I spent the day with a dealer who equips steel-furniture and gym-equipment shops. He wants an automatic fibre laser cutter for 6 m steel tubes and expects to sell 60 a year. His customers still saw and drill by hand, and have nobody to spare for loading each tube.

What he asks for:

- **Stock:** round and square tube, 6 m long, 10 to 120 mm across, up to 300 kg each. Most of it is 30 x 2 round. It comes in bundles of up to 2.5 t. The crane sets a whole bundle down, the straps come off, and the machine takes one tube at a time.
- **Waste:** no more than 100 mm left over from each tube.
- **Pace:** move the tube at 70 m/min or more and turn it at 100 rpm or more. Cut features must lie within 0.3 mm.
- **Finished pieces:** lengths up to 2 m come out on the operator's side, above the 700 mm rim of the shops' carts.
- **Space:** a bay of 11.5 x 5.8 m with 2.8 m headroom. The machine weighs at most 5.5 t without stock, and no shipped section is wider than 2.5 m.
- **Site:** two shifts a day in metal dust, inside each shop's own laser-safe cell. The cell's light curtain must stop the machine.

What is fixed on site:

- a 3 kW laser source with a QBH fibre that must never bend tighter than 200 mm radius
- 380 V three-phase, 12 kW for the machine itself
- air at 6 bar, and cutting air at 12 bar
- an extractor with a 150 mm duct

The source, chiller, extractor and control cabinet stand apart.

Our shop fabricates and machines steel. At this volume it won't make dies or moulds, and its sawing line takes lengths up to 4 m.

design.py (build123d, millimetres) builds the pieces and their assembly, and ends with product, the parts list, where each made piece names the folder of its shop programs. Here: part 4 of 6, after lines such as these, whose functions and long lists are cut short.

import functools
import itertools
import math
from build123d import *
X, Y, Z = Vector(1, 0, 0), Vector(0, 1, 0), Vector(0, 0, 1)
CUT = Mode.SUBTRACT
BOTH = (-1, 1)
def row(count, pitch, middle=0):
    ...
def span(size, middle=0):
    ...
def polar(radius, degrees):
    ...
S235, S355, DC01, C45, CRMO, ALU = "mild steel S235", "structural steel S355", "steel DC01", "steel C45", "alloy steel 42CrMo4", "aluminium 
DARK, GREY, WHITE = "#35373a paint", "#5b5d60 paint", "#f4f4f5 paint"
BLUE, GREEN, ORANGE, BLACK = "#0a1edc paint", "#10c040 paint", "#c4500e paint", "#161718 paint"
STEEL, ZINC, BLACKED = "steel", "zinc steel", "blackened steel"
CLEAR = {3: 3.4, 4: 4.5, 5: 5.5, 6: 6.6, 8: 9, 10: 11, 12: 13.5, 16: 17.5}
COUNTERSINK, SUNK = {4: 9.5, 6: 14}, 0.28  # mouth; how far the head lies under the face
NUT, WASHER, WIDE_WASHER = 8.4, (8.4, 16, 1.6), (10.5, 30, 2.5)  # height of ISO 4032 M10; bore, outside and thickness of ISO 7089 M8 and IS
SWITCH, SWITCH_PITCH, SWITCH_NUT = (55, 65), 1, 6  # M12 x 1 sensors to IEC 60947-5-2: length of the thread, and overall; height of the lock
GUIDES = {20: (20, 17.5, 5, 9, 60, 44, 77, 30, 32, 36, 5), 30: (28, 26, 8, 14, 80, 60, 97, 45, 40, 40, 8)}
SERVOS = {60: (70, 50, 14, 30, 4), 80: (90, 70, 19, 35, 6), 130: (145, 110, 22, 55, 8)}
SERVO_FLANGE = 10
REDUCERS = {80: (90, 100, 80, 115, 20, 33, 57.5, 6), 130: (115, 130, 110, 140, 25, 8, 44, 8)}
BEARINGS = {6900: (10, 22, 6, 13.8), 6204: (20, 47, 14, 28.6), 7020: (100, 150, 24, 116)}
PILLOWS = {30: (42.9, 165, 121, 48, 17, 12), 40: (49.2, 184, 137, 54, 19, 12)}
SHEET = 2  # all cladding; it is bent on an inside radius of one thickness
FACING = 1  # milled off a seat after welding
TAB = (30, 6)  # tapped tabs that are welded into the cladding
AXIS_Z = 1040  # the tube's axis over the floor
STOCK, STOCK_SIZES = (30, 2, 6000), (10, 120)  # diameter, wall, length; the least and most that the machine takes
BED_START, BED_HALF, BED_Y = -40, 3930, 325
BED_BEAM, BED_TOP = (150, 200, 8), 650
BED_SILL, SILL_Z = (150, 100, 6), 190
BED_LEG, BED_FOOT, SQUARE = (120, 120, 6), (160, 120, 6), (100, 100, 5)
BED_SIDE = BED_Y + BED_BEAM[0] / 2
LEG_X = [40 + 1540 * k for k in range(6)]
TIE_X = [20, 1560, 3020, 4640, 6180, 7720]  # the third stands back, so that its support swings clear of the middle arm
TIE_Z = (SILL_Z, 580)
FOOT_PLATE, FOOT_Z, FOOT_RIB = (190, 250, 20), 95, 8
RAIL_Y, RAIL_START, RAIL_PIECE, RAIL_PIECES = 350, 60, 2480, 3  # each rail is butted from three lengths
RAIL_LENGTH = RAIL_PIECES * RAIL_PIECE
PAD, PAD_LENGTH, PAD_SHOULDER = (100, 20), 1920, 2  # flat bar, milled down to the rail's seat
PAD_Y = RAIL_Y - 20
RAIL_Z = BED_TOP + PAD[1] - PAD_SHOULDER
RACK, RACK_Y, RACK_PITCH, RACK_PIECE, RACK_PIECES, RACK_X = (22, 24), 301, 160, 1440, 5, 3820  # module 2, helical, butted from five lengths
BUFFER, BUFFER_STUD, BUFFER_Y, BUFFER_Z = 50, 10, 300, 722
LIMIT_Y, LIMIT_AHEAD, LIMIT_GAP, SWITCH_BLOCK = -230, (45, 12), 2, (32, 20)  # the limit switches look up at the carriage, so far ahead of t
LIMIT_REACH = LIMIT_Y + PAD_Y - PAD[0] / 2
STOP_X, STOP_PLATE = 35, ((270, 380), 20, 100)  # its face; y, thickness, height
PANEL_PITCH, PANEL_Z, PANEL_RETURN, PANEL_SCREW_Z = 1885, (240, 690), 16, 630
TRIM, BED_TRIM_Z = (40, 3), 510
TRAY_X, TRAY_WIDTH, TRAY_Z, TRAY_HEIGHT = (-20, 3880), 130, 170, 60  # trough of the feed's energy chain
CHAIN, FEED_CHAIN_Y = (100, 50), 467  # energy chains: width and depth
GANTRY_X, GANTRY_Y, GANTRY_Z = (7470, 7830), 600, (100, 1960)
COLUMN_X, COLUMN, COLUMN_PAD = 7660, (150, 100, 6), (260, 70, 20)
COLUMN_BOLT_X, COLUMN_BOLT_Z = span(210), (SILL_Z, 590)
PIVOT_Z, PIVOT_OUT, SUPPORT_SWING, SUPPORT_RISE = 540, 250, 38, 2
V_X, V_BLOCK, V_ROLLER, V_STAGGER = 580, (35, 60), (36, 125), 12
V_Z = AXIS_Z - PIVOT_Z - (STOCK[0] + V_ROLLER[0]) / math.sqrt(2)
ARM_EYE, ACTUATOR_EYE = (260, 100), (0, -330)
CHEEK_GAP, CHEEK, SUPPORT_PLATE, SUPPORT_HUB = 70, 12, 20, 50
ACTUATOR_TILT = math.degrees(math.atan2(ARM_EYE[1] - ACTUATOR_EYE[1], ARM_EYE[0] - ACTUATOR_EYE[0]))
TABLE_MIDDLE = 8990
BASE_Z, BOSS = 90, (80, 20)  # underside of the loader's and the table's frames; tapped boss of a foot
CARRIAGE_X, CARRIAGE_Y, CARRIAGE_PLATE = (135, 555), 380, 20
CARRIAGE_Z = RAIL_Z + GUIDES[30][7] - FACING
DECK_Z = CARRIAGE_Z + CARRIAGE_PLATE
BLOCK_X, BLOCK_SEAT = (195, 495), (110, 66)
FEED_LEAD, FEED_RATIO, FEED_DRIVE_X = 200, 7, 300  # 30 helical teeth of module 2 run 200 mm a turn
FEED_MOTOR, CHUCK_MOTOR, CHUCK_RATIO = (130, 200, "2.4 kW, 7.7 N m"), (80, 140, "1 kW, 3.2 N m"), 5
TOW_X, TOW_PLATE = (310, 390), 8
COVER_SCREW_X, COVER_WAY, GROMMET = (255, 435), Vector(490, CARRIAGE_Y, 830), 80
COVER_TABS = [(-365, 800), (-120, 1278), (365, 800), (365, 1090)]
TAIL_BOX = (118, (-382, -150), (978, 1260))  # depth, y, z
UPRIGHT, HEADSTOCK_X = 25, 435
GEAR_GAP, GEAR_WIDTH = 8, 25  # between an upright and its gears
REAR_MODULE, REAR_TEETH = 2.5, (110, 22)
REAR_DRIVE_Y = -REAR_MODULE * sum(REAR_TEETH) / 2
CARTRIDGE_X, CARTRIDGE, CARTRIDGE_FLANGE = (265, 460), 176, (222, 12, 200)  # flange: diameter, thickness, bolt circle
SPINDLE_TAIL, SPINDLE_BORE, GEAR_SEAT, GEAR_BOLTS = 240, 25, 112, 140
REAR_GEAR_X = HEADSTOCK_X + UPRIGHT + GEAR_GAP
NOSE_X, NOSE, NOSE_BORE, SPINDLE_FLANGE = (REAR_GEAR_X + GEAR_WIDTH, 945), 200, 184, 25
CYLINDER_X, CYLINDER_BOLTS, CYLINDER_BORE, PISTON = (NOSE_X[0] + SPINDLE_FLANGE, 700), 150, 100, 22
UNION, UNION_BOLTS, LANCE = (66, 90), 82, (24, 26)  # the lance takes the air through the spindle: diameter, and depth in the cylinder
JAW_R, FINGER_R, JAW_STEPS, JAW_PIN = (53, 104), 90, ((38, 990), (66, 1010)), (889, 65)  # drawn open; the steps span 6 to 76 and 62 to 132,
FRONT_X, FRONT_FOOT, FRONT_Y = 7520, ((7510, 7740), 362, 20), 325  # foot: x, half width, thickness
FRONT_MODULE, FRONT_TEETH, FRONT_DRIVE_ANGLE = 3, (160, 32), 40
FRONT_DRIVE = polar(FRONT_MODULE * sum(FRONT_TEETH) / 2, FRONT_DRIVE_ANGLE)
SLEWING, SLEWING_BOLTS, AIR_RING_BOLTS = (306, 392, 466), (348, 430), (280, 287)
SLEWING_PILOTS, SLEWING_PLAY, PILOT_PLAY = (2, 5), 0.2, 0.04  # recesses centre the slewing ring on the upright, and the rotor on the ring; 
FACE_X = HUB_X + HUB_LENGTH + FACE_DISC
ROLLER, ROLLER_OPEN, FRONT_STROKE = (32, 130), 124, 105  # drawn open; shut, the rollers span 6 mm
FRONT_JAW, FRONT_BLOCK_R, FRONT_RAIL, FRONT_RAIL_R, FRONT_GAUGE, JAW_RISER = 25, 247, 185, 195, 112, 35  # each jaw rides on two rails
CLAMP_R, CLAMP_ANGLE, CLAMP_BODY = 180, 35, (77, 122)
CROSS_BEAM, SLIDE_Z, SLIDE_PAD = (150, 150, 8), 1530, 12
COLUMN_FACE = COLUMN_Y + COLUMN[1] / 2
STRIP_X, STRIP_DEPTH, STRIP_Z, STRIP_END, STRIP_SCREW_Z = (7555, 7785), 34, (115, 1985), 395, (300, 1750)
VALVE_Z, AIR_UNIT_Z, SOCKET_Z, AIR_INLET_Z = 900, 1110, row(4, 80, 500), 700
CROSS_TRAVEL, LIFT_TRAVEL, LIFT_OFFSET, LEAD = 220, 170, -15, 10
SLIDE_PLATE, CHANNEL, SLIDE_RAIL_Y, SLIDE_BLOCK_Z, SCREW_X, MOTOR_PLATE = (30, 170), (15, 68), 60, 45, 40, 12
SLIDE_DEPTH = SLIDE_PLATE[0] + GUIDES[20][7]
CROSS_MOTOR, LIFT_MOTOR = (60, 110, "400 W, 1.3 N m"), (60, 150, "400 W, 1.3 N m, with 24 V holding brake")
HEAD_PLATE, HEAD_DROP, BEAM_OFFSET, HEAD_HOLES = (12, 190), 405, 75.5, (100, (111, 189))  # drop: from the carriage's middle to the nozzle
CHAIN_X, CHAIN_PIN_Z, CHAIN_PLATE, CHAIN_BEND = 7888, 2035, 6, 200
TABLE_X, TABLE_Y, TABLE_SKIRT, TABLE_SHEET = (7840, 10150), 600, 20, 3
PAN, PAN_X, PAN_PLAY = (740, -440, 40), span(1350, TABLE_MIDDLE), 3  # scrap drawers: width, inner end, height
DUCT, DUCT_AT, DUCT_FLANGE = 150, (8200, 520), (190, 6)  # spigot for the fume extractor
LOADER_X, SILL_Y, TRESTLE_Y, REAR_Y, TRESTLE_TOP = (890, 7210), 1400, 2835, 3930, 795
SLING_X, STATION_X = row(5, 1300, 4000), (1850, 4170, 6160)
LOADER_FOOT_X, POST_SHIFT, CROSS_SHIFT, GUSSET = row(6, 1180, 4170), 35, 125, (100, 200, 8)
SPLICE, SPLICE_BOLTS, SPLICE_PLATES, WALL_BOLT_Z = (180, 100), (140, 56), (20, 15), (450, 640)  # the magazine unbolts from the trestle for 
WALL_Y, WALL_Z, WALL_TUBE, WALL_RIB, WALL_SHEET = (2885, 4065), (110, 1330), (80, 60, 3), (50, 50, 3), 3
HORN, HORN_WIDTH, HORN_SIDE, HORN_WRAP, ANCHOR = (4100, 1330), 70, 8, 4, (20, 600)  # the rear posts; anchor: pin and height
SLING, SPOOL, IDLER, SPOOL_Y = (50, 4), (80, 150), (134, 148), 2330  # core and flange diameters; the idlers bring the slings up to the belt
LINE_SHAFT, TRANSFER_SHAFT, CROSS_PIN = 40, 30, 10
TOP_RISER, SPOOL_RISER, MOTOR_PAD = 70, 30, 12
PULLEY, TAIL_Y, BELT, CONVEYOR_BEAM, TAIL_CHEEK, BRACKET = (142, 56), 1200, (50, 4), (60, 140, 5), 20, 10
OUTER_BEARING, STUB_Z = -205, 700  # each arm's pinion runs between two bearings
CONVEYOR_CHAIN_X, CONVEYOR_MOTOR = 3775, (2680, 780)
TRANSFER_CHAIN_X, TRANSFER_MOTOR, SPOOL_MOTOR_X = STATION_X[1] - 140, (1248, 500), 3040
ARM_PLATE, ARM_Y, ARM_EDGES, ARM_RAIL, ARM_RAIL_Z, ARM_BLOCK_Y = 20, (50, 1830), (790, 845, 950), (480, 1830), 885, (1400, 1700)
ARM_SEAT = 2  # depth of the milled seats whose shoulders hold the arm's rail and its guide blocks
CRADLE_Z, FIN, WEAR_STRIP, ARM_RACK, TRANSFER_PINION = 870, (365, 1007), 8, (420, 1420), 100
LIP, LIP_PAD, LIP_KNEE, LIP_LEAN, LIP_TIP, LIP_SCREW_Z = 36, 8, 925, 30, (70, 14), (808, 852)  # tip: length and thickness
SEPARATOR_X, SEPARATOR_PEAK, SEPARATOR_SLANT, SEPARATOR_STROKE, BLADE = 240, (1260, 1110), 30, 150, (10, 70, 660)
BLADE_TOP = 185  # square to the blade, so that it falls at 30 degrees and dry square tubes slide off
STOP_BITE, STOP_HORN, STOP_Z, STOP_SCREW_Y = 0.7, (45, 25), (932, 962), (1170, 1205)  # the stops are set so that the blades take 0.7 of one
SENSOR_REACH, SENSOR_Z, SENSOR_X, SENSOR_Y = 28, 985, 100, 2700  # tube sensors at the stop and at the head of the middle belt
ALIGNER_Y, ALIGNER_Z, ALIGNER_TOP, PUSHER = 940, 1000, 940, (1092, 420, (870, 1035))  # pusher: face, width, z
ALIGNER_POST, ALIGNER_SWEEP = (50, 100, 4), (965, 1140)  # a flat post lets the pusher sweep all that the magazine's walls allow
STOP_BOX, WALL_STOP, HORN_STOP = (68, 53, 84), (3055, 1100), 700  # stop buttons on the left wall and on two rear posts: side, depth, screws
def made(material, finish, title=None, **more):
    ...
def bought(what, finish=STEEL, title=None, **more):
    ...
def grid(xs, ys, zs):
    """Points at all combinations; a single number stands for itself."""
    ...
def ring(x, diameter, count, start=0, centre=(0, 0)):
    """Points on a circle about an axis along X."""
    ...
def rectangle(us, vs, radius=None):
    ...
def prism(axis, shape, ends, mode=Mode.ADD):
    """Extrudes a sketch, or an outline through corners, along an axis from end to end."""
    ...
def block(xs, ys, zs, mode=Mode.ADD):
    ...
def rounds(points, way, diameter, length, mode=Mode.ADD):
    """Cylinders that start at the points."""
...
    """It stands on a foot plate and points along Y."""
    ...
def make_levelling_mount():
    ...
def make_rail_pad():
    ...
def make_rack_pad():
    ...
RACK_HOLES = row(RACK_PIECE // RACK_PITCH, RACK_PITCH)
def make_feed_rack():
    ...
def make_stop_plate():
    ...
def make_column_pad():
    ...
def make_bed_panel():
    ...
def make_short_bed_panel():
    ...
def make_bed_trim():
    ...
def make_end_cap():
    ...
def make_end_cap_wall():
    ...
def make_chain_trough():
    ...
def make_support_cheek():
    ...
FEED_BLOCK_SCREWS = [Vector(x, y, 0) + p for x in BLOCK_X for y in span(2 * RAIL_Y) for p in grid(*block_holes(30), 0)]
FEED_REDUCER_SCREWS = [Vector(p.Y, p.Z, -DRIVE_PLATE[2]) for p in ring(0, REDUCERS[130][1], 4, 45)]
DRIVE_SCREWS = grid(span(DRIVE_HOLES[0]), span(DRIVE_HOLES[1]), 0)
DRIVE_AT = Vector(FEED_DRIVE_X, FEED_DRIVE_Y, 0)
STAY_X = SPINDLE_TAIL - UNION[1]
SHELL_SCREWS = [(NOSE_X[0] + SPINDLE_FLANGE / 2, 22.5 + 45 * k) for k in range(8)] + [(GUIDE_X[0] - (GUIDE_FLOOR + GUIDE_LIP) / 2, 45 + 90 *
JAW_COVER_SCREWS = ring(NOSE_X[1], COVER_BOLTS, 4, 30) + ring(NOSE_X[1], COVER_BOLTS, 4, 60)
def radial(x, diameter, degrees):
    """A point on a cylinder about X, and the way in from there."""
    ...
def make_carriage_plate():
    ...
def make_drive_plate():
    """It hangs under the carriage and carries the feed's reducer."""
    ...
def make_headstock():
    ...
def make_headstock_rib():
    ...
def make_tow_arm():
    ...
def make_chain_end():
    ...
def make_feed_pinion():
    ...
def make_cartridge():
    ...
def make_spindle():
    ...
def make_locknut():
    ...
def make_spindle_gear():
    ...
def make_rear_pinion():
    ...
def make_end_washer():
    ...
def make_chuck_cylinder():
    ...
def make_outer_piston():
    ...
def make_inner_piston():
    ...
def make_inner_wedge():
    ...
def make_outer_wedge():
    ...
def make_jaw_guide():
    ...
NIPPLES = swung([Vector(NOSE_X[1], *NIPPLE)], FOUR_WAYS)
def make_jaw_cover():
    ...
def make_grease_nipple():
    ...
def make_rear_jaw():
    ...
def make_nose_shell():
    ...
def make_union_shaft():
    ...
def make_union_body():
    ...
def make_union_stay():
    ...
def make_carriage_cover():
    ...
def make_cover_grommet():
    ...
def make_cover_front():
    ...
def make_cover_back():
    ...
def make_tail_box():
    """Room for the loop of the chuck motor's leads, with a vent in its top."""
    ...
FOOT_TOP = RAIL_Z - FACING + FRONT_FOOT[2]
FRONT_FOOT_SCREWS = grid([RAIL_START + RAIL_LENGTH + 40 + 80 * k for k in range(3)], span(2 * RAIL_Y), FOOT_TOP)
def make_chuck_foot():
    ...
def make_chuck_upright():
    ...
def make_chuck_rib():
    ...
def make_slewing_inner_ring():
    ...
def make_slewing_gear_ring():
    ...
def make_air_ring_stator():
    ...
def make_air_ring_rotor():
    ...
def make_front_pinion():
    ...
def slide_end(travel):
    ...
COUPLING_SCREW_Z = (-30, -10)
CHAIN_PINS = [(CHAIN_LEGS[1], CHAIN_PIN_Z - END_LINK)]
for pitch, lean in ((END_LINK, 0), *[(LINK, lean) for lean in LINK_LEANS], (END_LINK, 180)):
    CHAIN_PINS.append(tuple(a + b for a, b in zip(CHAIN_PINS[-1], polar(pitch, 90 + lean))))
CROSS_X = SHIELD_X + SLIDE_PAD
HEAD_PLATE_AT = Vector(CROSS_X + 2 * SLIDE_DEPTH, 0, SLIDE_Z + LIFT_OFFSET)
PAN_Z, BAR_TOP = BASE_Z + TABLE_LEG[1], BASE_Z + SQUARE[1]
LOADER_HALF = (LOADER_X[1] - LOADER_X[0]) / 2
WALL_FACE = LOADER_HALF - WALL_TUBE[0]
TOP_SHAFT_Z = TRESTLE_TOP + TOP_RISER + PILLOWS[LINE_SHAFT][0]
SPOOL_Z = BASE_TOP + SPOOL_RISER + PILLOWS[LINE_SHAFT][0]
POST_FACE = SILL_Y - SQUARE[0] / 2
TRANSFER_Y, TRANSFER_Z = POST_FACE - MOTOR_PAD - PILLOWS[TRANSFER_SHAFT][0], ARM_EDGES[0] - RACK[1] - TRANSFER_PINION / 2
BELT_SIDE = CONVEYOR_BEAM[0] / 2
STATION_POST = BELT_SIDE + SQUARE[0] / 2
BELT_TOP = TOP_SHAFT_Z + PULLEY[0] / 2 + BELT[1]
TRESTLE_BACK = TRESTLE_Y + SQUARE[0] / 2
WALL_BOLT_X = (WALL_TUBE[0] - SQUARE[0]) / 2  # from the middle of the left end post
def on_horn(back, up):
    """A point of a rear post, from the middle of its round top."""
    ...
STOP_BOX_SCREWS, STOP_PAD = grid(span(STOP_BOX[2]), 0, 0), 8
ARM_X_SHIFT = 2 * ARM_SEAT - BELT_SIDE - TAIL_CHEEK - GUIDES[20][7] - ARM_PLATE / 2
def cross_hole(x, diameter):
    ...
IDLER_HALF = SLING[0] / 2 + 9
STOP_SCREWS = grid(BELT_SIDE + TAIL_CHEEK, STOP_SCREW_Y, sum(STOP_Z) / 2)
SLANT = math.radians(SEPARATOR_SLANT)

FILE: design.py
def stop_foot(size):
    """Where a stop's face meets the belt's top, when it is set for tubes of this size."""
    return SEPARATOR_PEAK[0] + (SEPARATOR_PEAK[1] - BELT_TOP) * math.tan(SLANT) - STOP_BITE * size / math.cos(SLANT)


STOP_RANGE = [stop_foot(size) - stop_foot(STOCK[0]) for size in STOCK_SIZES[::-1]]


@made(S235, BLACK)
def make_tube_stop():
    """Its face is parallel to the separator's travel."""
    (height, crown), (low, high), xs = STOP_HORN, STOP_Z, (STOP_SCREWS[0].X, STOP_SCREWS[0].X + BRACKET)
    heel, tip = (stop_foot(STOCK[0]) - rise * math.tan(SLANT) for rise in (high - BELT_TOP, height))
    start, end = STOP_SCREW_Y[0] - STOP_RANGE[1], STOP_SCREW_Y[1] - STOP_RANGE[0]
    with BuildPart() as stop:
        prism("x", [(start - 14, low, 10), (heel, low, 4), (heel, high), (tip, BELT_TOP + height, 4), (tip - crown, BELT_TOP + height, 4), (tip - crown - 40, high, 10), (start - 14, high, 10)], xs)
        slot("x", (start, STOP_SCREWS[0].Z), (end, STOP_SCREWS[0].Z), 8.6, xs)
    return stop.part


RAMP = Vector(0, FIN[0] - ARM_Y[0], FIN[1] - CRADLE_Z)
RAMP_UP = X.cross(RAMP).normalized()
STRIP_SCREWS = [Vector(0, ARM_Y[0], CRADLE_Z) + RAMP * f for f in (0.25, 0.85)]
LIP_SCREWS = grid(0, ARM_Y[0], LIP_SCREW_Z)
LIP_FACE = [(ARM_Y[0], CRADLE_Z), (ARM_Y[0], LIP_KNEE, 30), tuple(Vector(ARM_Y[0], LIP_KNEE) + Vector(*polar(LIP_TIP[0], 90 + LIP_LEAN)))[:2]]
ARM_RACK_SCREWS = row(4, 300, sum(ARM_RACK) / 2)
ARM_RAIL_LENGTH = ARM_RAIL[1] - ARM_RAIL[0]
ARM_RAIL_SCREWS = rail_holes(20, ARM_RAIL_LENGTH)[::2]
CRADLE_TUBE = (ARM_Y[0] + STOCK[0] / 2, CRADLE_Z + STOCK[0] / 2 * RAMP.Z / RAMP.Y + (WEAR_STRIP + STOCK[0] / 2) / RAMP_UP.Z)
ARM_RANGE = (-CRADLE_TUBE[0], 820)
# The tips of two screws meet the guide blocks just beyond the ends of the range
ARM_STOPS = grid(-ARM_PLATE / 2, [y + side * (GUIDES[20][6] / 2 + 6) - end for y, side, end in zip(ARM_BLOCK_Y, BOTH, ARM_RANGE[::-1])], ARM_RAIL_Z + 18)


@made(S235, ORANGE)
def make_transfer_arm():
    (nose, tail), (low, waist, top) = ARM_Y, ARM_EDGES
    with BuildPart() as arm:
        prism("x", [(nose, low), (nose + 110, low, 20), (nose + 230, waist, 20), (tail, waist, 8), (tail, top, 8), (FIN[0] + 35, top, 10), FIN, (nose, CRADLE_Z)], span(ARM_PLATE))
        prism("x", rectangle((ARM_RAIL[0] - 12, tail + 20), span(GUIDES[20][0] + PILOT_PLAY, ARM_RAIL_Z), 9), (ARM_PLATE / 2 - ARM_SEAT, ARM_PLATE / 2), CUT)  # groove for the rail
        tap(grid(ARM_PLATE / 2 - ARM_SEAT, [sum(ARM_RAIL) / 2 + y for y in ARM_RAIL_SCREWS], ARM_RAIL_Z), -X, 5, ARM_PLATE - ARM_SEAT)
        tap(grid(0, ARM_RACK_SCREWS, waist), Z, 6, 16, blind=True)
        tap(LIP_SCREWS, Y, 10, 24, blind=True)
        tap(ARM_STOPS, X, 8, ARM_PLATE)
        tap(STRIP_SCREWS, -RAMP_UP, 4, 11, blind=True)
    return arm.part


@made(S235, BLACK)
def make_rack_bar():
    height = ARM_EDGES[1] - ARM_EDGES[0]
    with BuildPart() as bar:
        stock("y", (ARM_PLATE, height), (ARM_RACK[0] - 120, ARM_RACK[1]))
        drill(grid(0, ARM_RACK_SCREWS, height / 2), -Z, CLEAR[6], height)
    return bar.part


@made("acetal (POM)", "#10d048 plastic")
def make_wear_strip():
    rise = WEAR_STRIP / RAMP_UP.Z
    with BuildPart() as strip:
        prism("x", [(ARM_Y[0], CRADLE_Z), FIN, (FIN[0], FIN[1] + rise, 3), (ARM_Y[0], CRADLE_Z + rise)], span(ARM_PLATE))
        countersink([p + RAMP_UP * WEAR_STRIP for p in STRIP_SCREWS], -RAMP_UP, 4, WEAR_STRIP)
    return strip.part


@made(S355, "#e8e8ea paint")
def make_cradle_lip():
    y, low, (root, knee, tip) = ARM_Y[0], ARM_EDGES[0], offset_path(LIP_FACE, LIP_PAD)[1]
    back = tuple(Vector(*tip) + Vector(*polar(LIP_TIP[1], 180 + LIP_LEAN)))[:2]
    with BuildPart() as lip:
        prism("x", [(y, low), (y, CRADLE_Z), root, knee, tip, (*back, 6), (y - LIP, LIP_KNEE - 20, 60), (y - LIP, low, 6)], span(ARM_PLATE))
        drill([p - Y * LIP for p in LIP_SCREWS], Y, CLEAR[10], LIP)
    return lip.part


@bought("polyurethane buffer strip 20 x 8, 80 Shore A, cut to length", "#e8e8ea rubber", material="rubber")
def make_lip_pad():
    with BuildPart() as pad:
        folded("x", LIP_FACE, span(ARM_PLATE), LIP_PAD)
    return pad.part


ARM_GEARING = "rack and pinion set, module 2, 50-tooth pinion with hub"


@bought(ARM_GEARING, BLACKED, material="steel")
def make_arm_rack():
    with BuildPart() as rack:
        block(span(RACK[0]), ARM_RACK, (-RACK[1], 0))
        counterbore(grid(0, ARM_RACK_SCREWS, -RACK[1]), Z, 6, RACK[1], 7)
    return rack.part


@bought(ARM_GEARING, BLACKED, material="steel")
def make_arm_pinion():
    with BuildPart() as pinion:
        turned([(-10, TRANSFER_SHAFT), (-10, TRANSFER_PINION - 0.5), (10, TRANSFER_PINION - 0.5), (10, 60), (34, 60), (34, TRANSFER_SHAFT)])
        cross_hole(22, 60)
    return pinion.part


# A separator lies along Z under its peak
AIR_SLIDE = "guided rodless air cylinder, bore 63, stroke 150, with two reed switches"
SLIDE_MIDDLE, TABLE_CENTRE, BASE_ENDS = -BLADE[1] / 2, -400, (-640, -310)
SEPARATOR_FOOT = STATION_POST + SQUARE[0] / 2 + BRACKET
AIR_SLIDE_SCREWS = grid(SEPARATOR_FOOT, span(66, SLIDE_MIDDLE), (BASE_ENDS[0] + 12, BASE_ENDS[1] - 12))
BLADE_SCREWS = grid(SEPARATOR_X, span(40, SLIDE_MIDDLE), span(80, TABLE_CENTRE))


@made(S235, DARK)
def make_separator_pad():
    with BuildPart() as pad:
        prism("x", rectangle(span(100, SLIDE_MIDDLE), BASE_ENDS, 6), (SEPARATOR_FOOT - BRACKET, SEPARATOR_FOOT))
        tap(AIR_SLIDE_SCREWS, -X, 6, BRACKET)
    return pad.part


@bought(AIR_SLIDE, "aluminium", grams=4500)
def make_air_slide_base():
    with BuildPart() as base:
        prism("z", rectangle((SEPARATOR_FOOT, SEPARATOR_X - 12.1), span(90, SLIDE_MIDDLE), 3), BASE_ENDS)
        block((SEPARATOR_FOOT + 8, SEPARATOR_X), span(30.1, SLIDE_MIDDLE), (TABLE_CENTRE - SEPARATOR_STROKE - 60, TABLE_CENTRE + 60), CUT)
        counterbore([p + X * (SEPARATOR_X - 12.1 - SEPARATOR_FOOT) for p in AIR_SLIDE_SCREWS], -X, 6, SEPARATOR_X - SEPARATOR_FOOT - 12, SEPARATOR_X - SEPARATOR_FOOT - 33.1)
    return base.part


@bought(AIR_SLIDE, "aluminium", grams=1300)
def make_air_slide_table():
    with BuildPart() as table:
        block((SEPARATOR_X - 12, SEPARATOR_X), span(90, SLIDE_MIDDLE), span(120, TABLE_CENTRE))
        block((SEPARATOR_FOOT + 8.1, SEPARATOR_X), span(30, SLIDE_MIDDLE), span(120, TABLE_CENTRE))
        tap(BLADE_SCREWS, -X, 6, 12)
    return table.part


@made(S235, "#a4a6aa paint")
def make_separator():
    thickness, width, length = BLADE
    with BuildPart() as blade:
        prism("x", [(0, 0), (-BLADE_TOP, 0, 5), (-BLADE_TOP, -28, 10), (-width, -75, 30), (-width, -length, 30), (0, -length, 30)], (SEPARATOR_X, SEPARATOR_X + thickness))
        drill(BLADE_SCREWS, X, CLEAR[6], thickness)
    return blade.part


# The aligner lies along X, from the face of its post
TWIN_ROD = "twin-rod air cylinder, bore 50, stroke 175, with two reed switches"
PUSHER_BACK = PUSHER[0] - MOTOR_PAD - LOADER_X[0] - ALIGNER_POST[0]
ALIGNER_RANGE = [x - PUSHER[0] for x in ALIGNER_SWEEP]
ALIGNER_BORE, ALIGNER_PISTON = -40, 25  # where the bore begins, and the piston's length
ALIGNER_SCREWS, PUSHER_SCREWS = grid(0, span(70), span(70)), grid(PUSHER_BACK, span(28), 0)


@made(S235, BLACK)
def make_aligner_head():
    with BuildPart() as head:
        prism("x", rectangle(span(SQUARE[0]), (-180, 55), 12), (0, MOTOR_PAD))
        slot("x", (-14, 0), (14, 0), 22, (0, MOTOR_PAD))
        tap(ALIGNER_SCREWS, X, 8, MOTOR_PAD)
    return head.part


@bought(TWIN_ROD, "#5a5c60 anodised aluminium", grams=1900)
def make_aligner_cylinder():
    with BuildPart() as body:
        prism("x", rectangle(span(90), span(90), 8), (-12, 0))
        prism("x", rectangle(span(62), span(62), 20), (-255, -12))
        rounds(grid(0, span(28), 0), -X, 16.06, 5 - ALIGNER_BORE, CUT)
        rounds((ALIGNER_BORE, 0, 0), -X, 50.06, ALIGNER_PISTON + ALIGNER_SWEEP[1] - ALIGNER_SWEEP[0], CUT)
        drill(ALIGNER_SCREWS, -X, CLEAR[8], 12)
    return body.part


@bought(TWIN_ROD, STEEL, grams=1100)
def make_aligner_rods():
    piston = ALIGNER_BORE - ALIGNER_RANGE[1]
    with BuildPart() as rods:
        rounds(grid(PUSHER_BACK, span(28), 0), -X, 16, PUSHER_BACK - piston + 10)
        rounds((piston, 0, 0), -X, 50, ALIGNER_PISTON)
        tap(PUSHER_SCREWS, -X, 6, 16)
    return rods.part


@made(S235, "#4a4c4f paint")
def make_pusher():
    _, width, zs = PUSHER
    with BuildPart() as plate:
        prism("x", rectangle(span(width), [z - ALIGNER_Z for z in zs], 10), (PUSHER_BACK, PUSHER_BACK + MOTOR_PAD))
        countersink([p + X * MOTOR_PAD for p in PUSHER_SCREWS], -X, 6, MOTOR_PAD)
    return plate.part


# ---------------------------------------------------------------- putting together

COPIES = []  # name, piece, body and box of each copy so far
BODIES, JOINS, STEPS = {"frame": []}, [], {None: []}
latest = []


def facing(points, way, along=None):
    """Places at the points with their Z along way, and their X as given."""
    return [Plane(p, x_dir=along, z_dir=way).location for p in (points if isinstance(points, list) else [points])]


def each(bases, places):
    return [base * place for base in bases for place in places]


def at(xs, ys, zs):
    return [Pos(p) for p in grid(xs, ys, zs)]


def turn(place, way):
    return (place * Pos(way)).position - place.position


def fit(piece, places, way=Z, travel=300, on="frame", group=None, unit=False, step=None, **joins):
    """Copies of a piece, in the order of assembly. Each comes from way (in its own axes), belongs to the body on,
    and is joined to the copies that it touches of the pieces named; unit puts it in together with the line before."""
    places, bodies = places if isinstance(places, list) else [places], on if isinstance(on, list) else [on]
    groups = group if isinstance(group, list) else [group]
    own, steps = piece.bounding_box(optimal=False), []
    for k, place in enumerate(places):
        name, body = f"{piece.label}-{sum(c[1] == piece.label for c in COPIES) + 1}", bodies[k * len(bodies) // len(places)]
        corners = [tuple((place * Pos(p)).position) for p in grid(*zip(own.min, own.max))]
        box = [(min(values), max(values)) for values in zip(*corners)]
        for kind, pieces in joins.items():
            for other, label, other_body, other_box in COPIES:
                if label in pieces.split(", ") and other_body == body and all(a < d + 0.2 and c < b + 0.2 for (a, b), (c, d) in zip(box, other_box)):
                    JOINS.append([name, other, kind])
        COPIES.append((name, piece.label, body, box))
        BODIES.setdefault(body, []).append(name)
        comes = [round(v, 6) for v in turn(place, way)]
        if unit:
            latest[k]["put"].append(name)
        elif steps and "screw" in piece.label.lower() and steps[-1].get("from") == comes and len(groups) == 1:
            steps[-1]["put"].append(name)
        else:
            steps.append({"put": [name], **(step or {"from": comes, "travel": travel})})
            STEPS.setdefault(groups[k * len(groups) // len(places)], []).append(steps[-1])
    latest[:] = latest if unit else steps
    return [place * piece for place in places]


def screws(piece, points, way, bases=(Location(),), travel=None, **more):
    """Screws whose heads bear at the points and whose shanks point along way."""
    return fit(piece, each(bases, facing(points, -way)), travel=travel or piece.bounding_box().size.Z + 10, **more)


def mount(groups, way, travel, copies, into=None):
    """The groups are complete with these copies, and go onto the machine."""
    for group in groups if isinstance(groups, list) else [groups]:
        STEPS[into] += [{"group": group, "steps": STEPS.pop(group)}, {"put": ["@" + group], "from": list(way), "travel": travel}]
    return copies


def threaded(group, copies):
    """What sits on a line shaft is slid on from its left end, the farthest first."""
    ends = {name: box[0][1] for name, _, _, box in COPIES}
    STEPS[group].sort(key=lambda step: -ends[step["put"][0]])
    for step in STEPS[group]:
        step.update({"from": [-1, 0, 0], "travel": 6000})
    return copies


def ahead_of(name, group, copies):
    """These go on before the copy named is slid over them."""
    steps = STEPS[group]
    steps.insert(next(k for k, step in enumerate(steps) if name in step["put"]), steps.pop())
    return copies


def copy_of(label, body, number=0):
    return [name for name, piece, on, _ in COPIES if piece == label and on == body][number]


def joint(name, kind, on, place, point, axis, limits=None, **more):
    """The joint that moves the body of the same name; point and axis are given in the axes of place."""
    entry = {"name": name, "type": kind, "on": on, "moves": name, "at": list((place * Pos(point)).position), "axis": list(turn(place, axis)), **more}
    return {**entry, "range": list(limits)} if limits else entry


def cable(diameter, finish, *route, radius=None):
    """A cable through corners, each a point on the frame or (body, point), bent on five diameters or on the radius given."""
    corners = [(c[0], Vector(c[1])) if isinstance(tuple(c)[0], str) else ("frame", Vector(c)) for c in route]
    legs = [b - a for (_, a), (_, b) in zip(corners, corners[1:])]
    setbacks = [0, *[max(radius * math.tan(math.radians(a.get_angle(b) / 2)), 1) if radius else 5 * diameter for a, b in zip(legs, legs[1:])], 0]
    through = []
    for (body, a), (next_body, b), leg, start, end in zip(corners, corners[1:], legs, setbacks, setbacks[1:]):
        way, room = leg.normalized(), leg.length if radius else 0.45 * leg.length
        for on, point in ((body, a + way * min(start, room)), (next_body, b - way * min(end, room))):
            through.append([on, [round(v, 1) for v in point], [round(v, 3) for v in way]])
    return {"d": diameter, "finish": finish, "through": through}


def lane(route, shift):
    """The same route beside itself."""
    return [(c[0], Vector(c[1]) + shift) if isinstance(tuple(c)[0], str) else Vector(c) + shift for c in route]


def plug(body, place, point, way, lead=50):
    """The last two corners of a cable that ends in a socket, whose mouth looks along way."""
    return [(body, (place * Pos(Vector(point) + way * out)).position) for out in (lead, 0)]


def motor_plug(body, place, motor, encoder):
    flange, length, _ = motor
    return plug(body, place, (-length * (0.875 if encoder else 0.6), 0, flange / 2 + 14), Z)


if __name__ == "__main__":
    HOME, HALF_TURN, AXIS = Location(), Rot(0, 0, 180), Pos(0, 0, AXIS_Z)
    BEAM_Z = BED_TOP - BED_BEAM[1] / 2
    PAD_X = row(4, PAD_LENGTH, RAIL_START + 2 * PAD_LENGTH)
    BED_RAILS = at(row(RAIL_PIECES, RAIL_PIECE, RAIL_START + RAIL_LENGTH / 2), span(2 * RAIL_Y), RAIL_Z)
    RACKS = at(row(RACK_PIECES, RACK_PIECE, RACK_X), RACK_Y, RAIL_Z)
    FOOT_RIBS = at(span(BED_FOOT[0] - 20), 0, 0)
    LIMITS = at((STOP_X + BUFFER + LIMIT_AHEAD[0], FRONT_X - BUFFER - LIMIT_AHEAD[1]), LIMIT_Y, 0)
    BEAMS = "Front left beam, Front right beam, Back left beam, Back right beam"
    SILLS = "Bed sill, Tray sill"
    SIDES = [Pos(COLUMN_X, 0, 0), Pos(COLUMN_X, 0, 0) * HALF_TURN]
    PIVOTS = [Pos(x + PIVOT_OUT, 0, PIVOT_Z) for x in TIE_X[1:5]]
    PIVOTS += [Pos(TABLE_MIDDLE, 0, PIVOT_Z) * way * Pos(PIVOT_OUT, 0, 0) for way in (HALF_TURN, HOME)]
    SUPPORTS = [f"support {k + 1}" for k in range(len(PIVOTS))]
    CHEEKS = at(0, span(CHEEK_GAP + CHEEK), 0)
    VEE = Pos(V_X, 0, V_Z) * Rot(45, 0, 0)
    V_SEATS = each(PIVOTS, [VEE * Pos(-V_STAGGER, 0, V_BLOCK[0] / 2), VEE * Rot(-90, 0, 0) * Pos(V_STAGGER, 0, V_BLOCK[0] / 2)])
    V_ROLLERS = [f"{name} roller {k}" for name in SUPPORTS for k in (1, 2)]
    ACTUATORS = each(PIVOTS, [Pos(ACTUATOR_EYE[0], 0, ACTUATOR_EYE[1]) * Rot(0, -ACTUATOR_TILT, 0)])

    DOWNWARD = Rot(0, 90, 0)
    DRIVE_SEAT = Pos(DRIVE_AT + Z * CARRIAGE_Z)
    FEED_DRIVE = DRIVE_SEAT * DOWNWARD
    FEED_SERVO = FEED_DRIVE * Pos(-REDUCERS[130][3], 0, 0)
    REAR_DRIVE = AXIS * Pos(HEADSTOCK_X, REAR_DRIVE_Y, 0)
    REAR_SERVO = REAR_DRIVE * Pos(-REDUCERS[80][3], 0, 0)
    REAR_PHASE = Rot(180 / REAR_TEETH[1], 0, 0)
    PINION_SEAT = Pos(UPRIGHT + GEAR_GAP, 0, 0)
    SPINDLE_BEARINGS = facing((CARTRIDGE_X[1] - BEARINGS[7020][2], 0, AXIS_Z), X), facing((CARTRIDGE_X[0] + BEARINGS[7020][2], 0, AXIS_Z), -X)
    QUARTERS = [AXIS * Rot(degrees, 0, 0) for degrees in (0, 180, 90, 270)]
    REAR_JAWS = [f"rear jaw {k}" for k in (1, 2, 3, 4)]

    FRONT_GEARING = AXIS * Pos(FRONT_X, *FRONT_DRIVE)
    FRONT_SERVO = FRONT_GEARING * Pos(-REDUCERS[80][3], 0, 0)
    FRONT_PHASE = Rot(FRONT_DRIVE_ANGLE + 180 / FRONT_TEETH[1], 0, 0)
    FRONT_JAWS, FRONT_ROLLERS = [f"front jaw {k}" for k in (1, 2, 3, 4)], [f"front roller {k}" for k in (1, 2, 3, 4)]
    FRONT_CLAMPS, CAM_RINGS = ["front clamp 1", "front clamp 2"], ["cam ring 1", "cam ring 2"]
    CLAMP_SEATS = each(QUARTERS[::2], [Rot(CLAMP_ANGLE, 0, 0)])
    JAW_RAILS = each(QUARTERS, facing(grid(FACE_X, FRONT_RAIL_R, span(FRONT_GAUGE)), X, Y))
    JAW_SEATS = [quarter * Pos(FACE_X + GUIDES[20][7] + JAW_RISER * (k // 2), 0, 0) for k, quarter in enumerate(QUARTERS)]
    ROLLER_SEATS = each(JAW_SEATS, [Pos(FRONT_JAW / 2, ROLLER_OPEN, 0)])
    ROLLER_BEARINGS = each(ROLLER_SEATS, [facing((0, 0, side * (ROLLER[1] / 2 - BEARINGS[6900][2])), side * Z)[0] for side in BOTH])

    CROSS = Pos(CROSS_X, 0, SLIDE_Z) * Rot(-90, 0, 0)
    LIFT = Pos(CROSS_X + SLIDE_DEPTH, 0, SLIDE_Z)
    CUTTER = Pos(HEAD_PLATE_AT + Vector(HEAD_PLATE[0], 0, -HEAD_DROP))
    SLIDES = {"cross": (CROSS, CROSS_TRAVEL, 0, "frame", CROSS_MOTOR), "lift": (LIFT, LIFT_TRAVEL, LIFT_OFFSET, "cross", LIFT_MOTOR)}
    CROSS_END, LIFT_END = CROSS * Pos(0, 0, slide_end(CROSS_TRAVEL)), LIFT * Pos(0, 0, slide_end(LIFT_TRAVEL))
    SLIDE_SERVO = facing((SCREW_X, 0, MOTOR_PLATE), -Y, -Z)[0]
    SLIDE_RAILS = facing(grid(SLIDE_PLATE[0], span(2 * SLIDE_RAIL_Y), 0), X, Z)
    SET_SCREWS = [Vector(SCREW_X + d / 2 + 8, 0, z) for d, z in zip((10, 14), COUPLING_SCREW_Z)]
    LINKS = [facing((CHAIN_X, *a), X, Vector(0, *b) - Vector(0, *a))[0] for a, b in zip(CHAIN_PINS, CHAIN_PINS[1:])]
    LINK_NAMES = [f"chain link {k}" for k in range(1, len(LINKS) - 1)]
    STRIPS = [Pos(sum(STRIP_X) / 2, -GANTRY_Y, 0), Pos(sum(STRIP_X) / 2, GANTRY_Y, 0) * HALF_TURN]
    STRIP_FIXINGS = [place for side in BOTH for place in facing(grid(side * (STRIP_X[1] - STRIP_X[0]) / 2, -TAB[0] / 2, STRIP_SCREW_Z), side * X, Y)]
    AIR_UNIT = Pos(COLUMN_X, COLUMN_FACE, AIR_UNIT_Z)
    COLUMNS, COLUMN_COVERS = "Front column, Back column", "Front column cover, Back column cover"

    DRAWERS, DRAWER_NAMES = at(PAN_X, 0, PAN_Z), ["left drawer", "right drawer"]
    DUCT_SEAT = facing((DUCT_AT[0], TABLE_Y, DUCT_AT[1]), Y, X)

    LOADER_MIDDLE, BASE_MIDDLE = sum(LOADER_X) / 2, BASE_Z + SQUARE[1] / 2
    END_X = span(2 * LOADER_HALF - SQUARE[0], LOADER_MIDDLE)
    TIE_ENDS = [x + CROSS_SHIFT for x in SLING_X]
    LOADER_FEET, MAGAZINE_FEET = grid(LOADER_FOOT_X, (SILL_Y, TRESTLE_Y), 0) + [Vector(END_X[0], ALIGNER_Y, 0)], grid(TIE_ENDS, REAR_Y, 0)
    SPLICES = at(TIE_ENDS, TRESTLE_BACK + SPLICE_PLATES[0], BASE_MIDDLE)
    WALL_BOLTS = at((END_X[0] + WALL_BOLT_X, END_X[1] - WALL_BOLT_X), TRESTLE_Y - SQUARE[0] / 2, WALL_BOLT_Z)
    STATIONS, STATION_NAMES = at(STATION_X, 0, 0), ["left arm", "transfer", "right arm"]
    ARM_GROUPS, TUBE_STOPS = [name + " group" for name in STATION_NAMES], [f"tube stop {k}" for k in (1, 2, 3)]
    ARMS = each(STATIONS, [Pos(ARM_X_SHIFT, 0, 0)])
    ARM_RAILS = each(ARMS, facing((ARM_PLATE / 2 - ARM_SEAT, sum(ARM_RAIL) / 2, ARM_RAIL_Z), X, Y))
    SEPARATORS, SEPARATOR_NAMES = each(STATIONS, [Pos(0, *SEPARATOR_PEAK) * Rot(SEPARATOR_SLANT, 0, 0)]), [f"separator {k}" for k in (1, 2, 3)]
    TAILS, TAIL_NAMES = at(STATION_X, TAIL_Y, TOP_SHAFT_Z), [f"tail pulley {k}" for k in (1, 2, 3)]
    TAIL_BEARINGS = each(TAILS, [facing((side * (PULLEY[1] / 2 - BEARINGS[6204][2]), 0, 0), side * X)[0] for side in BOTH])
    TOP_LINE, SPOOL_LINE, TRANSFER_LINE = Pos(0, TRESTLE_Y, TOP_SHAFT_Z), Pos(0, SPOOL_Y, SPOOL_Z), Pos(0, TRANSFER_Y, TRANSFER_Z)
    along = lambda line, xs: each([line], at(xs, 0, 0))
    TOP_BLOCKS = along(TOP_LINE, [x - IDLER_HALF - PILLOWS[LINE_SHAFT][3] / 2 - 0.5 for x in SLING_X] + [x + side * 85 for x in STATION_X for side in BOTH])
    SPOOL_BLOCKS = along(SPOOL_LINE, TIE_ENDS)
    TRANSFER_BLOCKS = each(along(TRANSFER_LINE, [x + side for side in (STATION_POST, OUTER_BEARING) for x in STATION_X]), [Rot(90, 0, 0)])
    COLLARS = along(TOP_LINE, [x + IDLER_HALF + 9.5 for x in SLING_X])
    IDLERS = [f"idler {k + 1}" for k in range(len(SLING_X))]
    WORM, HELICAL, BEVEL = Pos(CONVEYOR_CHAIN_X, *CONVEYOR_MOTOR), Pos(TRANSFER_CHAIN_X, *TRANSFER_MOTOR), SPOOL_LINE * Pos(SPOOL_MOTOR_X, 0, 0)

    ALIGNER_FOOT, ALIGNER = Pos(LOADER_X[0] + ALIGNER_POST[0] / 2, ALIGNER_Y, 0), Pos(LOADER_X[0] + ALIGNER_POST[0], ALIGNER_Y, ALIGNER_Z)
    SENSORS = [STATIONS[1] * Pos(SENSOR_X, POST_FACE - SENSOR_REACH, SENSOR_Z) * HALF_TURN, STATIONS[1] * Pos(-BELT_SIDE - SENSOR_REACH, SENSOR_Y, SENSOR_Z) * Rot(0, 0, 90)]
    STOP_BOXES = facing([Vector(LOADER_MIDDLE - WALL_FACE - STOP_PAD, *WALL_STOP), *grid([x - HORN_WIDTH / 2 - HORN_SIDE - STOP_PAD for x in SLING_X[2::2]], *on_horn(0, -HORN_STOP))], -X, Z)
    WALLS = {"Left": Pos(LOADER_MIDDLE - WALL_FACE, 0, 0), "Right": Pos(LOADER_MIDDLE + WALL_FACE, 0, 0)}
    WALL_RAILS = lambda side: at(side * WALL_TUBE[0] / 2, 0, span(WALL_Z[1] - WALL_Z[0] - WALL_TUBE[1], sum(WALL_Z) / 2))
    WALL_STILES = lambda side: at(side * WALL_TUBE[0] / 2, span(WALL_Y[1] - WALL_Y[0] - WALL_TUBE[1], sum(WALL_Y) / 2), 0)
    WALL_RIBS = lambda side: at(side * WALL_RIB[0] / 2, row(3, (WALL_Y[1] - WALL_Y[0] - WALL_TUBE[1]) / 4, sum(WALL_Y) / 2), 0)
    SHAFTS = "Top shaft 1, Top shaft 2, Spool shaft, Spool extension, " + ", ".join(f"Transfer shaft {k}" for k in (1, 2, 3, 4))
    LOCK_NUT = Pos(0, 0, SWITCH_BLOCK[1] - SWITCH[0])
    pins = lambda line, xs, length: each(along(line, xs), [Pos(0, 0, -length / 2)])
    pillow_bolts = lambda shaft: grid(0, span(PILLOWS[shaft][2]), PILLOWS[shaft][4] - PILLOWS[shaft][0])
    riser = lambda shaft, height: [Pos(0, 0, -PILLOWS[shaft][0] - height / 2)]

    assembly = Compound(children=[
        # The bed's weldment
        *fit(make_tray_sill(), Pos(BED_START, BED_Y, SILL_Z)),  # Tray sill
        *fit(make_bed_sill(), Pos(BED_START + BED_HALF, BED_Y, SILL_Z), weld=SILLS),  # Bed sill
        *fit(make_bed_tie(), at(TIE_X, 0, SILL_Z), weld=SILLS),  # Bed tie
        *fit(make_bed_sill(), at((BED_START, BED_START + BED_HALF), -BED_Y, SILL_Z), weld=SILLS + ", Bed tie"),  # Bed sill
        *fit(make_bed_foot(), at(LEG_X, span(2 * BED_Y), FOOT_Z), -Z, weld=SILLS),  # Bed foot
        *fit(make_foot_plate(), at(LEG_X, span(2 * BED_Y), FOOT_Z), -Z, weld="Bed foot"),  # Foot plate
        *fit(make_foot_rib(), each(each(at(LEG_X, -BED_Y, FOOT_Z), [HALF_TURN]) + at(LEG_X, BED_Y, FOOT_Z), FOOT_RIBS), Y, 100, weld="Bed foot, Foot plate"),  # Foot rib
        *fit(make_bed_leg(), at(LEG_X, span(2 * BED_Y), SILL_Z + BED_SILL[1] / 2), weld=SILLS),  # Bed leg
        *fit(make_front_left_beam(), Pos(BED_START, -BED_Y, BEAM_Z), weld="Bed leg"),  # Front left beam
        *fit(make_front_right_beam(), Pos(BED_START + BED_HALF, -BED_Y, BEAM_Z), weld=BEAMS + ", Bed leg"),  # Front right beam
        *fit(make_back_left_beam(), Pos(BED_START, BED_Y, BEAM_Z), weld="Bed leg"),  # Back left beam
        *fit(make_back_right_beam(), Pos(BED_START + BED_HALF, BED_Y, BEAM_Z), weld=BEAMS + ", Bed leg"),  # Back right beam
        *fit(make_bed_tie(), at(TIE_X, 0, TIE_Z[1]), weld=BEAMS),  # Bed tie
        *fit(make_rail_pad(), each(at(PAD_X, -PAD_Y, BED_TOP + PAD[1] / 2), [HALF_TURN]), weld=BEAMS),  # Rail pad
        *fit(make_rack_pad(), at(PAD_X, PAD_Y, BED_TOP + PAD[1] / 2), weld=BEAMS),  # Rack pad
        *fit(make_stop_plate(), [Pos(STOP_X, 0, BED_TOP), Pos(STOP_X - STOP_PLATE[1], 0, BED_TOP) * HALF_TURN], weld=BEAMS),  # Stop plate
        *fit(make_switch_block(LIMIT_REACH), each(LIMITS, [Pos(0, 0, BED_TOP + SWITCH_BLOCK[1] / 2)]), weld=BEAMS + ", Rail pad"),  # Switch block 50
        *fit(make_column_pad(), each(SIDES, at(0, BED_SIDE, COLUMN_BOLT_Z)), Y, weld=BEAMS + ", " + SILLS),  # Column pad
        *fit(make_support_cheek(), each(PIVOTS[:4], CHEEKS), travel=700, weld="Bed tie"),  # Support cheek
        *fit(make_levelling_mount(), at(LEG_X, -BED_Y, 0) + each(at(LEG_X, BED_Y, 0), [HALF_TURN]), -Z, 100),  # Levelling mount
        # Rails, rack and stops
        *fit(make_rail(30, RAIL_PIECE), BED_RAILS),  # Rail 30 x 2480
        *screws(make_cap_screw(8, 30), grid(rail_holes(30, RAIL_PIECE), 0, GUIDES[30][3]), -Z, BED_RAILS),  # Cap screw M8x30
        *fit(make_feed_rack(), RACKS),  # Feed rack
        *screws(make_cap_screw(6, 30), grid(RACK_HOLES, 0, RACK[1] - 7), -Z, RACKS),  # Cap screw M6x30
        *fit(make_buffer(), facing(grid(STOP_X, span(2 * BUFFER_Y), BUFFER_Z), X), travel=40),  # Buffer
        *fit(make_proximity_switch(), each(LIMITS, facing((0, 0, CARRIAGE_Z - LIMIT_GAP), -Z)), travel=80),  # Proximity switch
        *fit(make_switch_nut(), each(LIMITS, [Pos(0, 0, BED_TOP + SWITCH_BLOCK[1])]), travel=60),  # Switch nut
        *fit(make_chain_trough(), [Pos(x, BED_SIDE, TRAY_Z) for x in TRAY_MIDDLES], Y),  # Chain trough
        *screws(make_button_screw(6, 10), grid(TRAY_SCREWS, BED_SIDE + SHEET, TRAY_Z + TRAY_HEIGHT - 15), -Y),  # Button screw M6x10
        # Bed panels
        *fit(make_bed_panel(), at([a for a, _ in PANELS[:3]], -BED_SIDE, 0), -Y),  # Bed panel
        *fit(make_short_bed_panel(), Pos(PANELS[3][0], -BED_SIDE, 0), -Y),  # Short bed panel
        *screws(make_button_screw(6, 10), grid(PANEL_SCREWS, -BED_SIDE - SHEET, PANEL_SCREW_Z), Y),  # Button screw M6x10
        *fit(make_bed_trim(), at([k * (GANTRY_X[0] - 3) / 3 for k in range(3)], -BED_SIDE - SHEET, BED_TRIM_Z), -Y, glue="Bed panel, Short bed panel"),  # Bed trim
        *fit(make_end_cap(), HOME, group="end cap"),  # End cap
        *mount("end cap", -X, 400, fit(make_end_cap_wall(), HOME, -X, group="end cap", weld="End cap")),  # End cap wall
        *[copy for side in BOTH for copy in screws(make_button_screw(6, 10), grid(BED_START + 20, side * (BED_SIDE + SHEET), CAP_SCREW_Z), -side * Y)],  # Button screw M6x10
        # Carriage and feed drive
        *fit(make_guide_block(30), at(BLOCK_X, span(2 * RAIL_Y), RAIL_Z), X, 7500, on="feed"),  # Guide block 30
        *fit(make_carriage_plate(), Pos(0, 0, CARRIAGE_Z), on="feed", group="carriage"),  # Carriage plate
        *fit(make_headstock(), AXIS * Pos(HEADSTOCK_X, 0, 0), on="feed", group="carriage", weld="Carriage plate"),  # Headstock
        *fit(make_headstock_rib(), at(HEADSTOCK_X, (-226, 121), DECK_Z), on="feed", group="carriage", weld="Carriage plate, Headstock"),  # Headstock rib
        *fit(make_tow_arm(), Pos(0, 0, CARRIAGE_Z), -Z, on="feed", group="carriage", weld="Carriage plate"),  # Tow arm
        *fit(make_drive_plate(), DRIVE_SEAT, -Z, 100, on="feed", group="carriage"),  # Drive plate
        *fit(make_wide_washer(), [DRIVE_SEAT * Pos(p + Z * CARRIAGE_PLATE) for p in DRIVE_SCREWS], travel=30, on="feed", group="carriage"),  # Wide washer M10
        *screws(make_cap_screw(10, 35), [p + Z * (CARRIAGE_PLATE + WIDE_WASHER[2]) for p in DRIVE_SCREWS], -Z, [DRIVE_SEAT], on="feed", group="carriage"),  # Cap screw M10x35
        *fit(make_reducer_case(130, FEED_RATIO), FEED_DRIVE, -X, on="feed", group="carriage"),  # Reducer 130 case
        *fit(make_reducer_sun(130, FEED_RATIO), FEED_DRIVE, on="feed rotor", unit=True),  # Reducer 130 sun
        *fit(make_reducer_carrier(130, FEED_RATIO), FEED_DRIVE, on="feed pinion", unit=True),  # Reducer 130 carrier
        *screws(make_cap_screw(8, 20), [p + Z * 8.5 for p in FEED_REDUCER_SCREWS], Z, [DRIVE_SEAT], on="feed", group="carriage"),  # Cap screw M8x20
        *fit(make_feed_pinion(), FEED_DRIVE, X, 60, on="feed pinion", group="carriage"),  # Feed pinion
        *fit(make_end_washer(), FEED_DRIVE * Pos(REDUCERS[130][6] + 0.5, 0, 0), X, 30, on="feed pinion", group="carriage"),  # End washer
        *mount("carriage", Z, 600, screws(make_cap_screw(6, 16), [(REDUCERS[130][6] + 3.5, 0, 0)], -X, [FEED_DRIVE], on="feed pinion", group="carriage")),  # Cap screw M6x16
        *fit(make_washer(), [Pos(p + Z * DECK_Z) for p in FEED_BLOCK_SCREWS], travel=30, on="feed"),  # Washer M8
        *screws(make_cap_screw(8, 30), FEED_BLOCK_SCREWS, -Z, [Pos(0, 0, DECK_Z + WASHER[2])], on="feed"),  # Cap screw M8x30
        *fit(make_servo_stator(*FEED_MOTOR), FEED_SERVO * Rot(180, 0, 0), -X, on="feed"),  # Servo 130 x 200 stator
        *fit(make_servo_rotor(*FEED_MOTOR), FEED_SERVO, on="feed rotor", unit=True),  # Servo 130 x 200 rotor
        *screws(make_cap_screw(8, 25), ring(-SERVO_FLANGE, SERVOS[130][0], 4, 45), X, [FEED_SERVO], travel=220, on="feed"),  # Cap screw M8x25
        *fit(make_chain_end(), [Pos(TRAY_X[1] - 30, FEED_CHAIN_Y, TRAY_Z + SHEET), Pos(TOW_X[1] - 30, FEED_CHAIN_Y, CARRIAGE_Z - TOW_PLATE) * Rot(180, 0, 0)], travel=100, on=["frame", "feed"]),  # Chain end
        *screws(make_button_screw(6, 10), grid(TRAY_X[1] - 30, span(60, FEED_CHAIN_Y), TRAY_Z), Z),  # Button screw M6x10
        *screws(make_cap_screw(6, 16), grid(TOW_X[1] - 30, span(60, FEED_CHAIN_Y), CARRIAGE_Z), -Z, on="feed"),  # Cap screw M6x16
        # Rear spindle and its drive
        *fit(make_cartridge(), AXIS, -X, on="feed"),  # Cartridge
        *screws(make_cap_screw(8, 30), ring(HEADSTOCK_X + FACING - CARTRIDGE_FLANGE[1], CARTRIDGE_FLANGE[2], 6, 30), X, [AXIS], on="feed"),  # Cap screw M8x30
        *fit(make_reducer_case(80, CHUCK_RATIO), REAR_DRIVE, -X, on="feed"),  # Reducer 80 case
        *fit(make_reducer_sun(80, CHUCK_RATIO), REAR_DRIVE, on="rear rotor", unit=True),  # Reducer 80 sun
        *fit(make_reducer_carrier(80, CHUCK_RATIO), REAR_DRIVE * REAR_PHASE, on="rear pinion", unit=True),  # Reducer 80 carrier
        *screws(make_cap_screw(6, 35), ring(UPRIGHT, REDUCERS[80][1], 4, 45), -X, [REAR_DRIVE], on="feed"),  # Cap screw M6x35
        *fit(make_servo_stator(*CHUCK_MOTOR), REAR_SERVO, -X, on="feed"),  # Servo 80 x 140 stator
        *fit(make_servo_rotor(*CHUCK_MOTOR), REAR_SERVO, on="rear rotor", unit=True),  # Servo 80 x 140 rotor
        *screws(make_cap_screw(6, 25), ring(-SERVO_FLANGE, SERVOS[80][0], 4, 45), X, [REAR_SERVO], on="feed"),  # Cap screw M6x25
        *fit(make_outer_ring(7020), SPINDLE_BEARINGS[0], on="feed", press="Cartridge"),  # Bearing 7020 outer ring
        *fit(make_inner_ring(7020), SPINDLE_BEARINGS[0], on="rear chuck", unit=True),  # Bearing 7020 inner ring
        *fit(make_spindle(), AXIS, on="rear chuck", group="spindle", press="Bearing 7020 inner ring"),  # Spindle
        *fit(make_spindle_gear(), AXIS * Pos(REAR_GEAR_X, 0, 0), -X, on="rear chuck", group="spindle"),  # Spindle gear
        *mount("spindle", X, 400, screws(make_cap_screw(8, 30), ring(REAR_GEAR_X + 9, GEAR_BOLTS, 6), X, [AXIS], on="rear chuck", group="spindle")),  # Cap screw M8x30
        *fit(make_outer_ring(7020), SPINDLE_BEARINGS[1], on="feed", press="Cartridge"),  # Bearing 7020 outer ring
        *fit(make_inner_ring(7020), SPINDLE_BEARINGS[1], on="rear chuck", unit=True, press="Spindle"),  # Bearing 7020 inner ring
        *fit(make_locknut(), AXIS * Pos(CARTRIDGE_X[0], 0, 0), -X, 60, on="rear chuck"),  # Locknut
        *fit(make_rear_pinion(), REAR_DRIVE * REAR_PHASE * PINION_SEAT, X, 60, on="rear pinion"),  # Rear pinion
        *fit(make_end_washer(), REAR_DRIVE * PINION_SEAT * Pos(GEAR_WIDTH, 0, 0), X, 30, on="rear pinion"),  # End washer
        *screws(make_cap_screw(6, 16), [(GEAR_WIDTH + 3, 0, 0)], -X, [REAR_DRIVE * PINION_SEAT], on="rear pinion"),  # Cap screw M6x16
        *fit(make_union_shaft(), AXIS * Pos(SPINDLE_TAIL, 0, 0), -X, 400, on="rear chuck"),  # Union shaft
        *fit(make_union_body(), AXIS * Pos(SPINDLE_TAIL, 0, 0), on="feed", unit=True),  # Union body
        *screws(make_cap_screw(6, 20), ring(SPINDLE_TAIL - 8, UNION_BOLTS, 4, 45), X, [AXIS], on="rear chuck"),  # Cap screw M6x20
        *fit(make_union_stay(), Pos(STAY_X, 0, DECK_Z), -X, 100, on="feed"),  # Union stay
        *screws(make_button_screw(6, 10), grid(STAY_X + 25, span(30), DECK_Z + SHEET), -Z, on="feed"),  # Button screw M6x10
        *screws(make_button_screw(6, 10), grid(STAY_X - SHEET, span(30), AXIS_Z), X, on="feed"),  # Button screw M6x10
        # Rear chuck
        *fit(make_chuck_cylinder(), AXIS, X, on="rear chuck"),  # Chuck cylinder
        *fit(make_outer_piston(), AXIS, on="rear clamp 2", unit=True),  # Outer piston
        *fit(make_inner_piston(), AXIS, on="rear clamp 1", unit=True),  # Inner piston
        *screws(make_cap_screw(8, 25), ring(CYLINDER_X[0] + 12, CYLINDER_BOLTS, 6, 30), -X, [AXIS], travel=300, on="rear chuck"),  # Cap screw M8x25
        *fit(make_outer_wedge(), QUARTERS[2], X, 150, on="rear clamp 2"),  # Outer wedge
        *fit(make_inner_wedge(), QUARTERS[0], X, 150, on="rear clamp 1"),  # Inner wedge
        *fit(make_nose_shell(), AXIS, X, 550, on="rear chuck"),  # Nose shell
        *fit(make_jaw_guide(), AXIS, X, 150, on="rear chuck"),  # Jaw guide
        *[copy for x, degrees in SHELL_SCREWS for point, way in [radial(x, NOSE - 2 * SUNK, degrees)] for copy in screws(make_countersunk_screw(6, 16), [point], way, [AXIS], on="rear chuck")],  # Countersunk screw M6x16
        *fit(make_rear_jaw(), QUARTERS, X, 150, on=REAR_JAWS),  # Rear jaw
        *fit(make_dowel(10, 32), each(QUARTERS, facing((JAW_PIN[0], -16, JAW_PIN[1]), Y)), travel=110, on=REAR_JAWS, press="Rear jaw"),  # Dowel 10x32
        *fit(make_jaw_cover(), AXIS, X, 100, on="rear chuck"),  # Jaw cover
        *screws(make_countersunk_screw(6, 20), [p - X * SUNK for p in JAW_COVER_SCREWS], -X, [AXIS], on="rear chuck"),  # Countersunk screw M6x20
        *fit(make_grease_nipple(), each([AXIS], facing(NIPPLES, X)), travel=20, on="rear chuck"),  # Grease nipple
        # Carriage cover
        *fit(make_carriage_cover(), HOME, on="feed", group="cover"),  # Carriage cover
        *fit(make_cover_grommet(), facing(COVER_WAY, Y), travel=20, on="feed", group="cover"),  # Cover grommet
        *fit(make_tab(), facing([Vector(CARRIAGE_X[0] + SHEET, y, z) for y, z in COVER_TABS], -X, Y), on="feed", group="cover", weld="Carriage cover"),  # Tab
        *mount("cover", X, 900, fit(make_cover_front(), Pos(CARRIAGE_X[1], 0, 0), X, on="feed", group="cover", weld="Carriage cover")),  # Cover front
        *[copy for side in BOTH for copy in screws(make_button_screw(6, 10), grid(COVER_SCREW_X, side * (CARRIAGE_Y + SHEET), CARRIAGE_Z + CARRIAGE_PLATE / 2), -side * Y, on="feed")],  # Button screw M6x10
        *fit(make_cover_back(), Pos(CARRIAGE_X[0], 0, 0), on="feed", group="cover back"),  # Cover back
        *mount("cover back", Z, 700, fit(make_tail_box(), facing((CARRIAGE_X[0] - TAIL_BOX[0], sum(TAIL_BOX[1]) / 2, sum(TAIL_BOX[2]) / 2 - 5), X, Y), -Z, on="feed", group="cover back", weld="Cover back")),  # Tail box
        *screws(make_button_screw(5, 8), [(CARRIAGE_X[0], y, z) for y, z in COVER_TABS], X, on="feed"),  # Button screw M5x8
        # Front chuck: base, bearing and drive
        *fit(make_chuck_foot(), HOME, group="chuck base"),  # Chuck foot
        *fit(make_chuck_upright(), AXIS * Pos(FRONT_X, 0, 0), group="chuck base", weld="Chuck foot"),  # Chuck upright
        *mount("chuck base", Z, 800, fit(make_chuck_rib(), at(FRONT_X + UPRIGHT, span(2 * FRONT_Y - 24), FOOT_TOP), group="chuck base", weld="Chuck foot, Chuck upright")),  # Chuck rib
        *screws(make_cap_screw(8, 35), FRONT_FOOT_SCREWS, -Z),  # Cap screw M8x35
        *fit(make_buffer(), facing(grid(FRONT_X, span(2 * BUFFER_Y), BUFFER_Z), -X), travel=40),  # Buffer
        *fit(make_air_ring_stator(), AXIS, X),  # Air ring stator
        *fit(make_air_ring_rotor(), AXIS, on="front chuck", unit=True),  # Air ring rotor
        *screws(make_cap_screw(6, 35), ring(FRONT_X, AIR_RING_BOLTS[0], 4, 45), X, [AXIS]),  # Cap screw M6x35
        *fit(make_reducer_case(80, CHUCK_RATIO), FRONT_GEARING, -X),  # Reducer 80 case
        *fit(make_reducer_sun(80, CHUCK_RATIO), FRONT_GEARING, on="front rotor", unit=True),  # Reducer 80 sun
        *fit(make_reducer_carrier(80, CHUCK_RATIO), FRONT_GEARING * FRONT_PHASE, on="front pinion", unit=True),  # Reducer 80 carrier
        *screws(make_cap_screw(6, 35), ring(UPRIGHT, REDUCERS[80][1], 4, 45), -X, [FRONT_GEARING]),  # Cap screw M6x35
        *fit(make_slewing_inner_ring(), AXIS, X),  # Slewing inner ring
        *fit(make_slewing_gear_ring(), AXIS, on="front chuck", unit=True),  # Slewing gear ring
        *screws(make_cap_screw(10, 45), ring(FRONT_X, SLEWING_BOLTS[0], 12, 15), X, [AXIS]),  # Cap screw M10x45
        *fit(make_servo_stator(*CHUCK_MOTOR), FRONT_SERVO, -X),  # Servo 80 x 140 stator
        *fit(make_servo_rotor(*CHUCK_MOTOR), FRONT_SERVO, on="front rotor", unit=True),  # Servo 80 x 140 rotor
        *screws(make_cap_screw(6, 25), ring(-SERVO_FLANGE, SERVOS[80][0], 4, 45), X, [FRONT_SERVO]),  # Cap screw M6x25
        *fit(make_front_pinion(), FRONT_GEARING * FRONT_PHASE * PINION_SEAT, X, 80, on="front pinion"),  # Front pinion
        *fit(make_end_washer(), FRONT_GEARING * PINION_SEAT * Pos(GEAR_WIDTH, 0, 0), X, 30, on="front pinion"),  # End washer
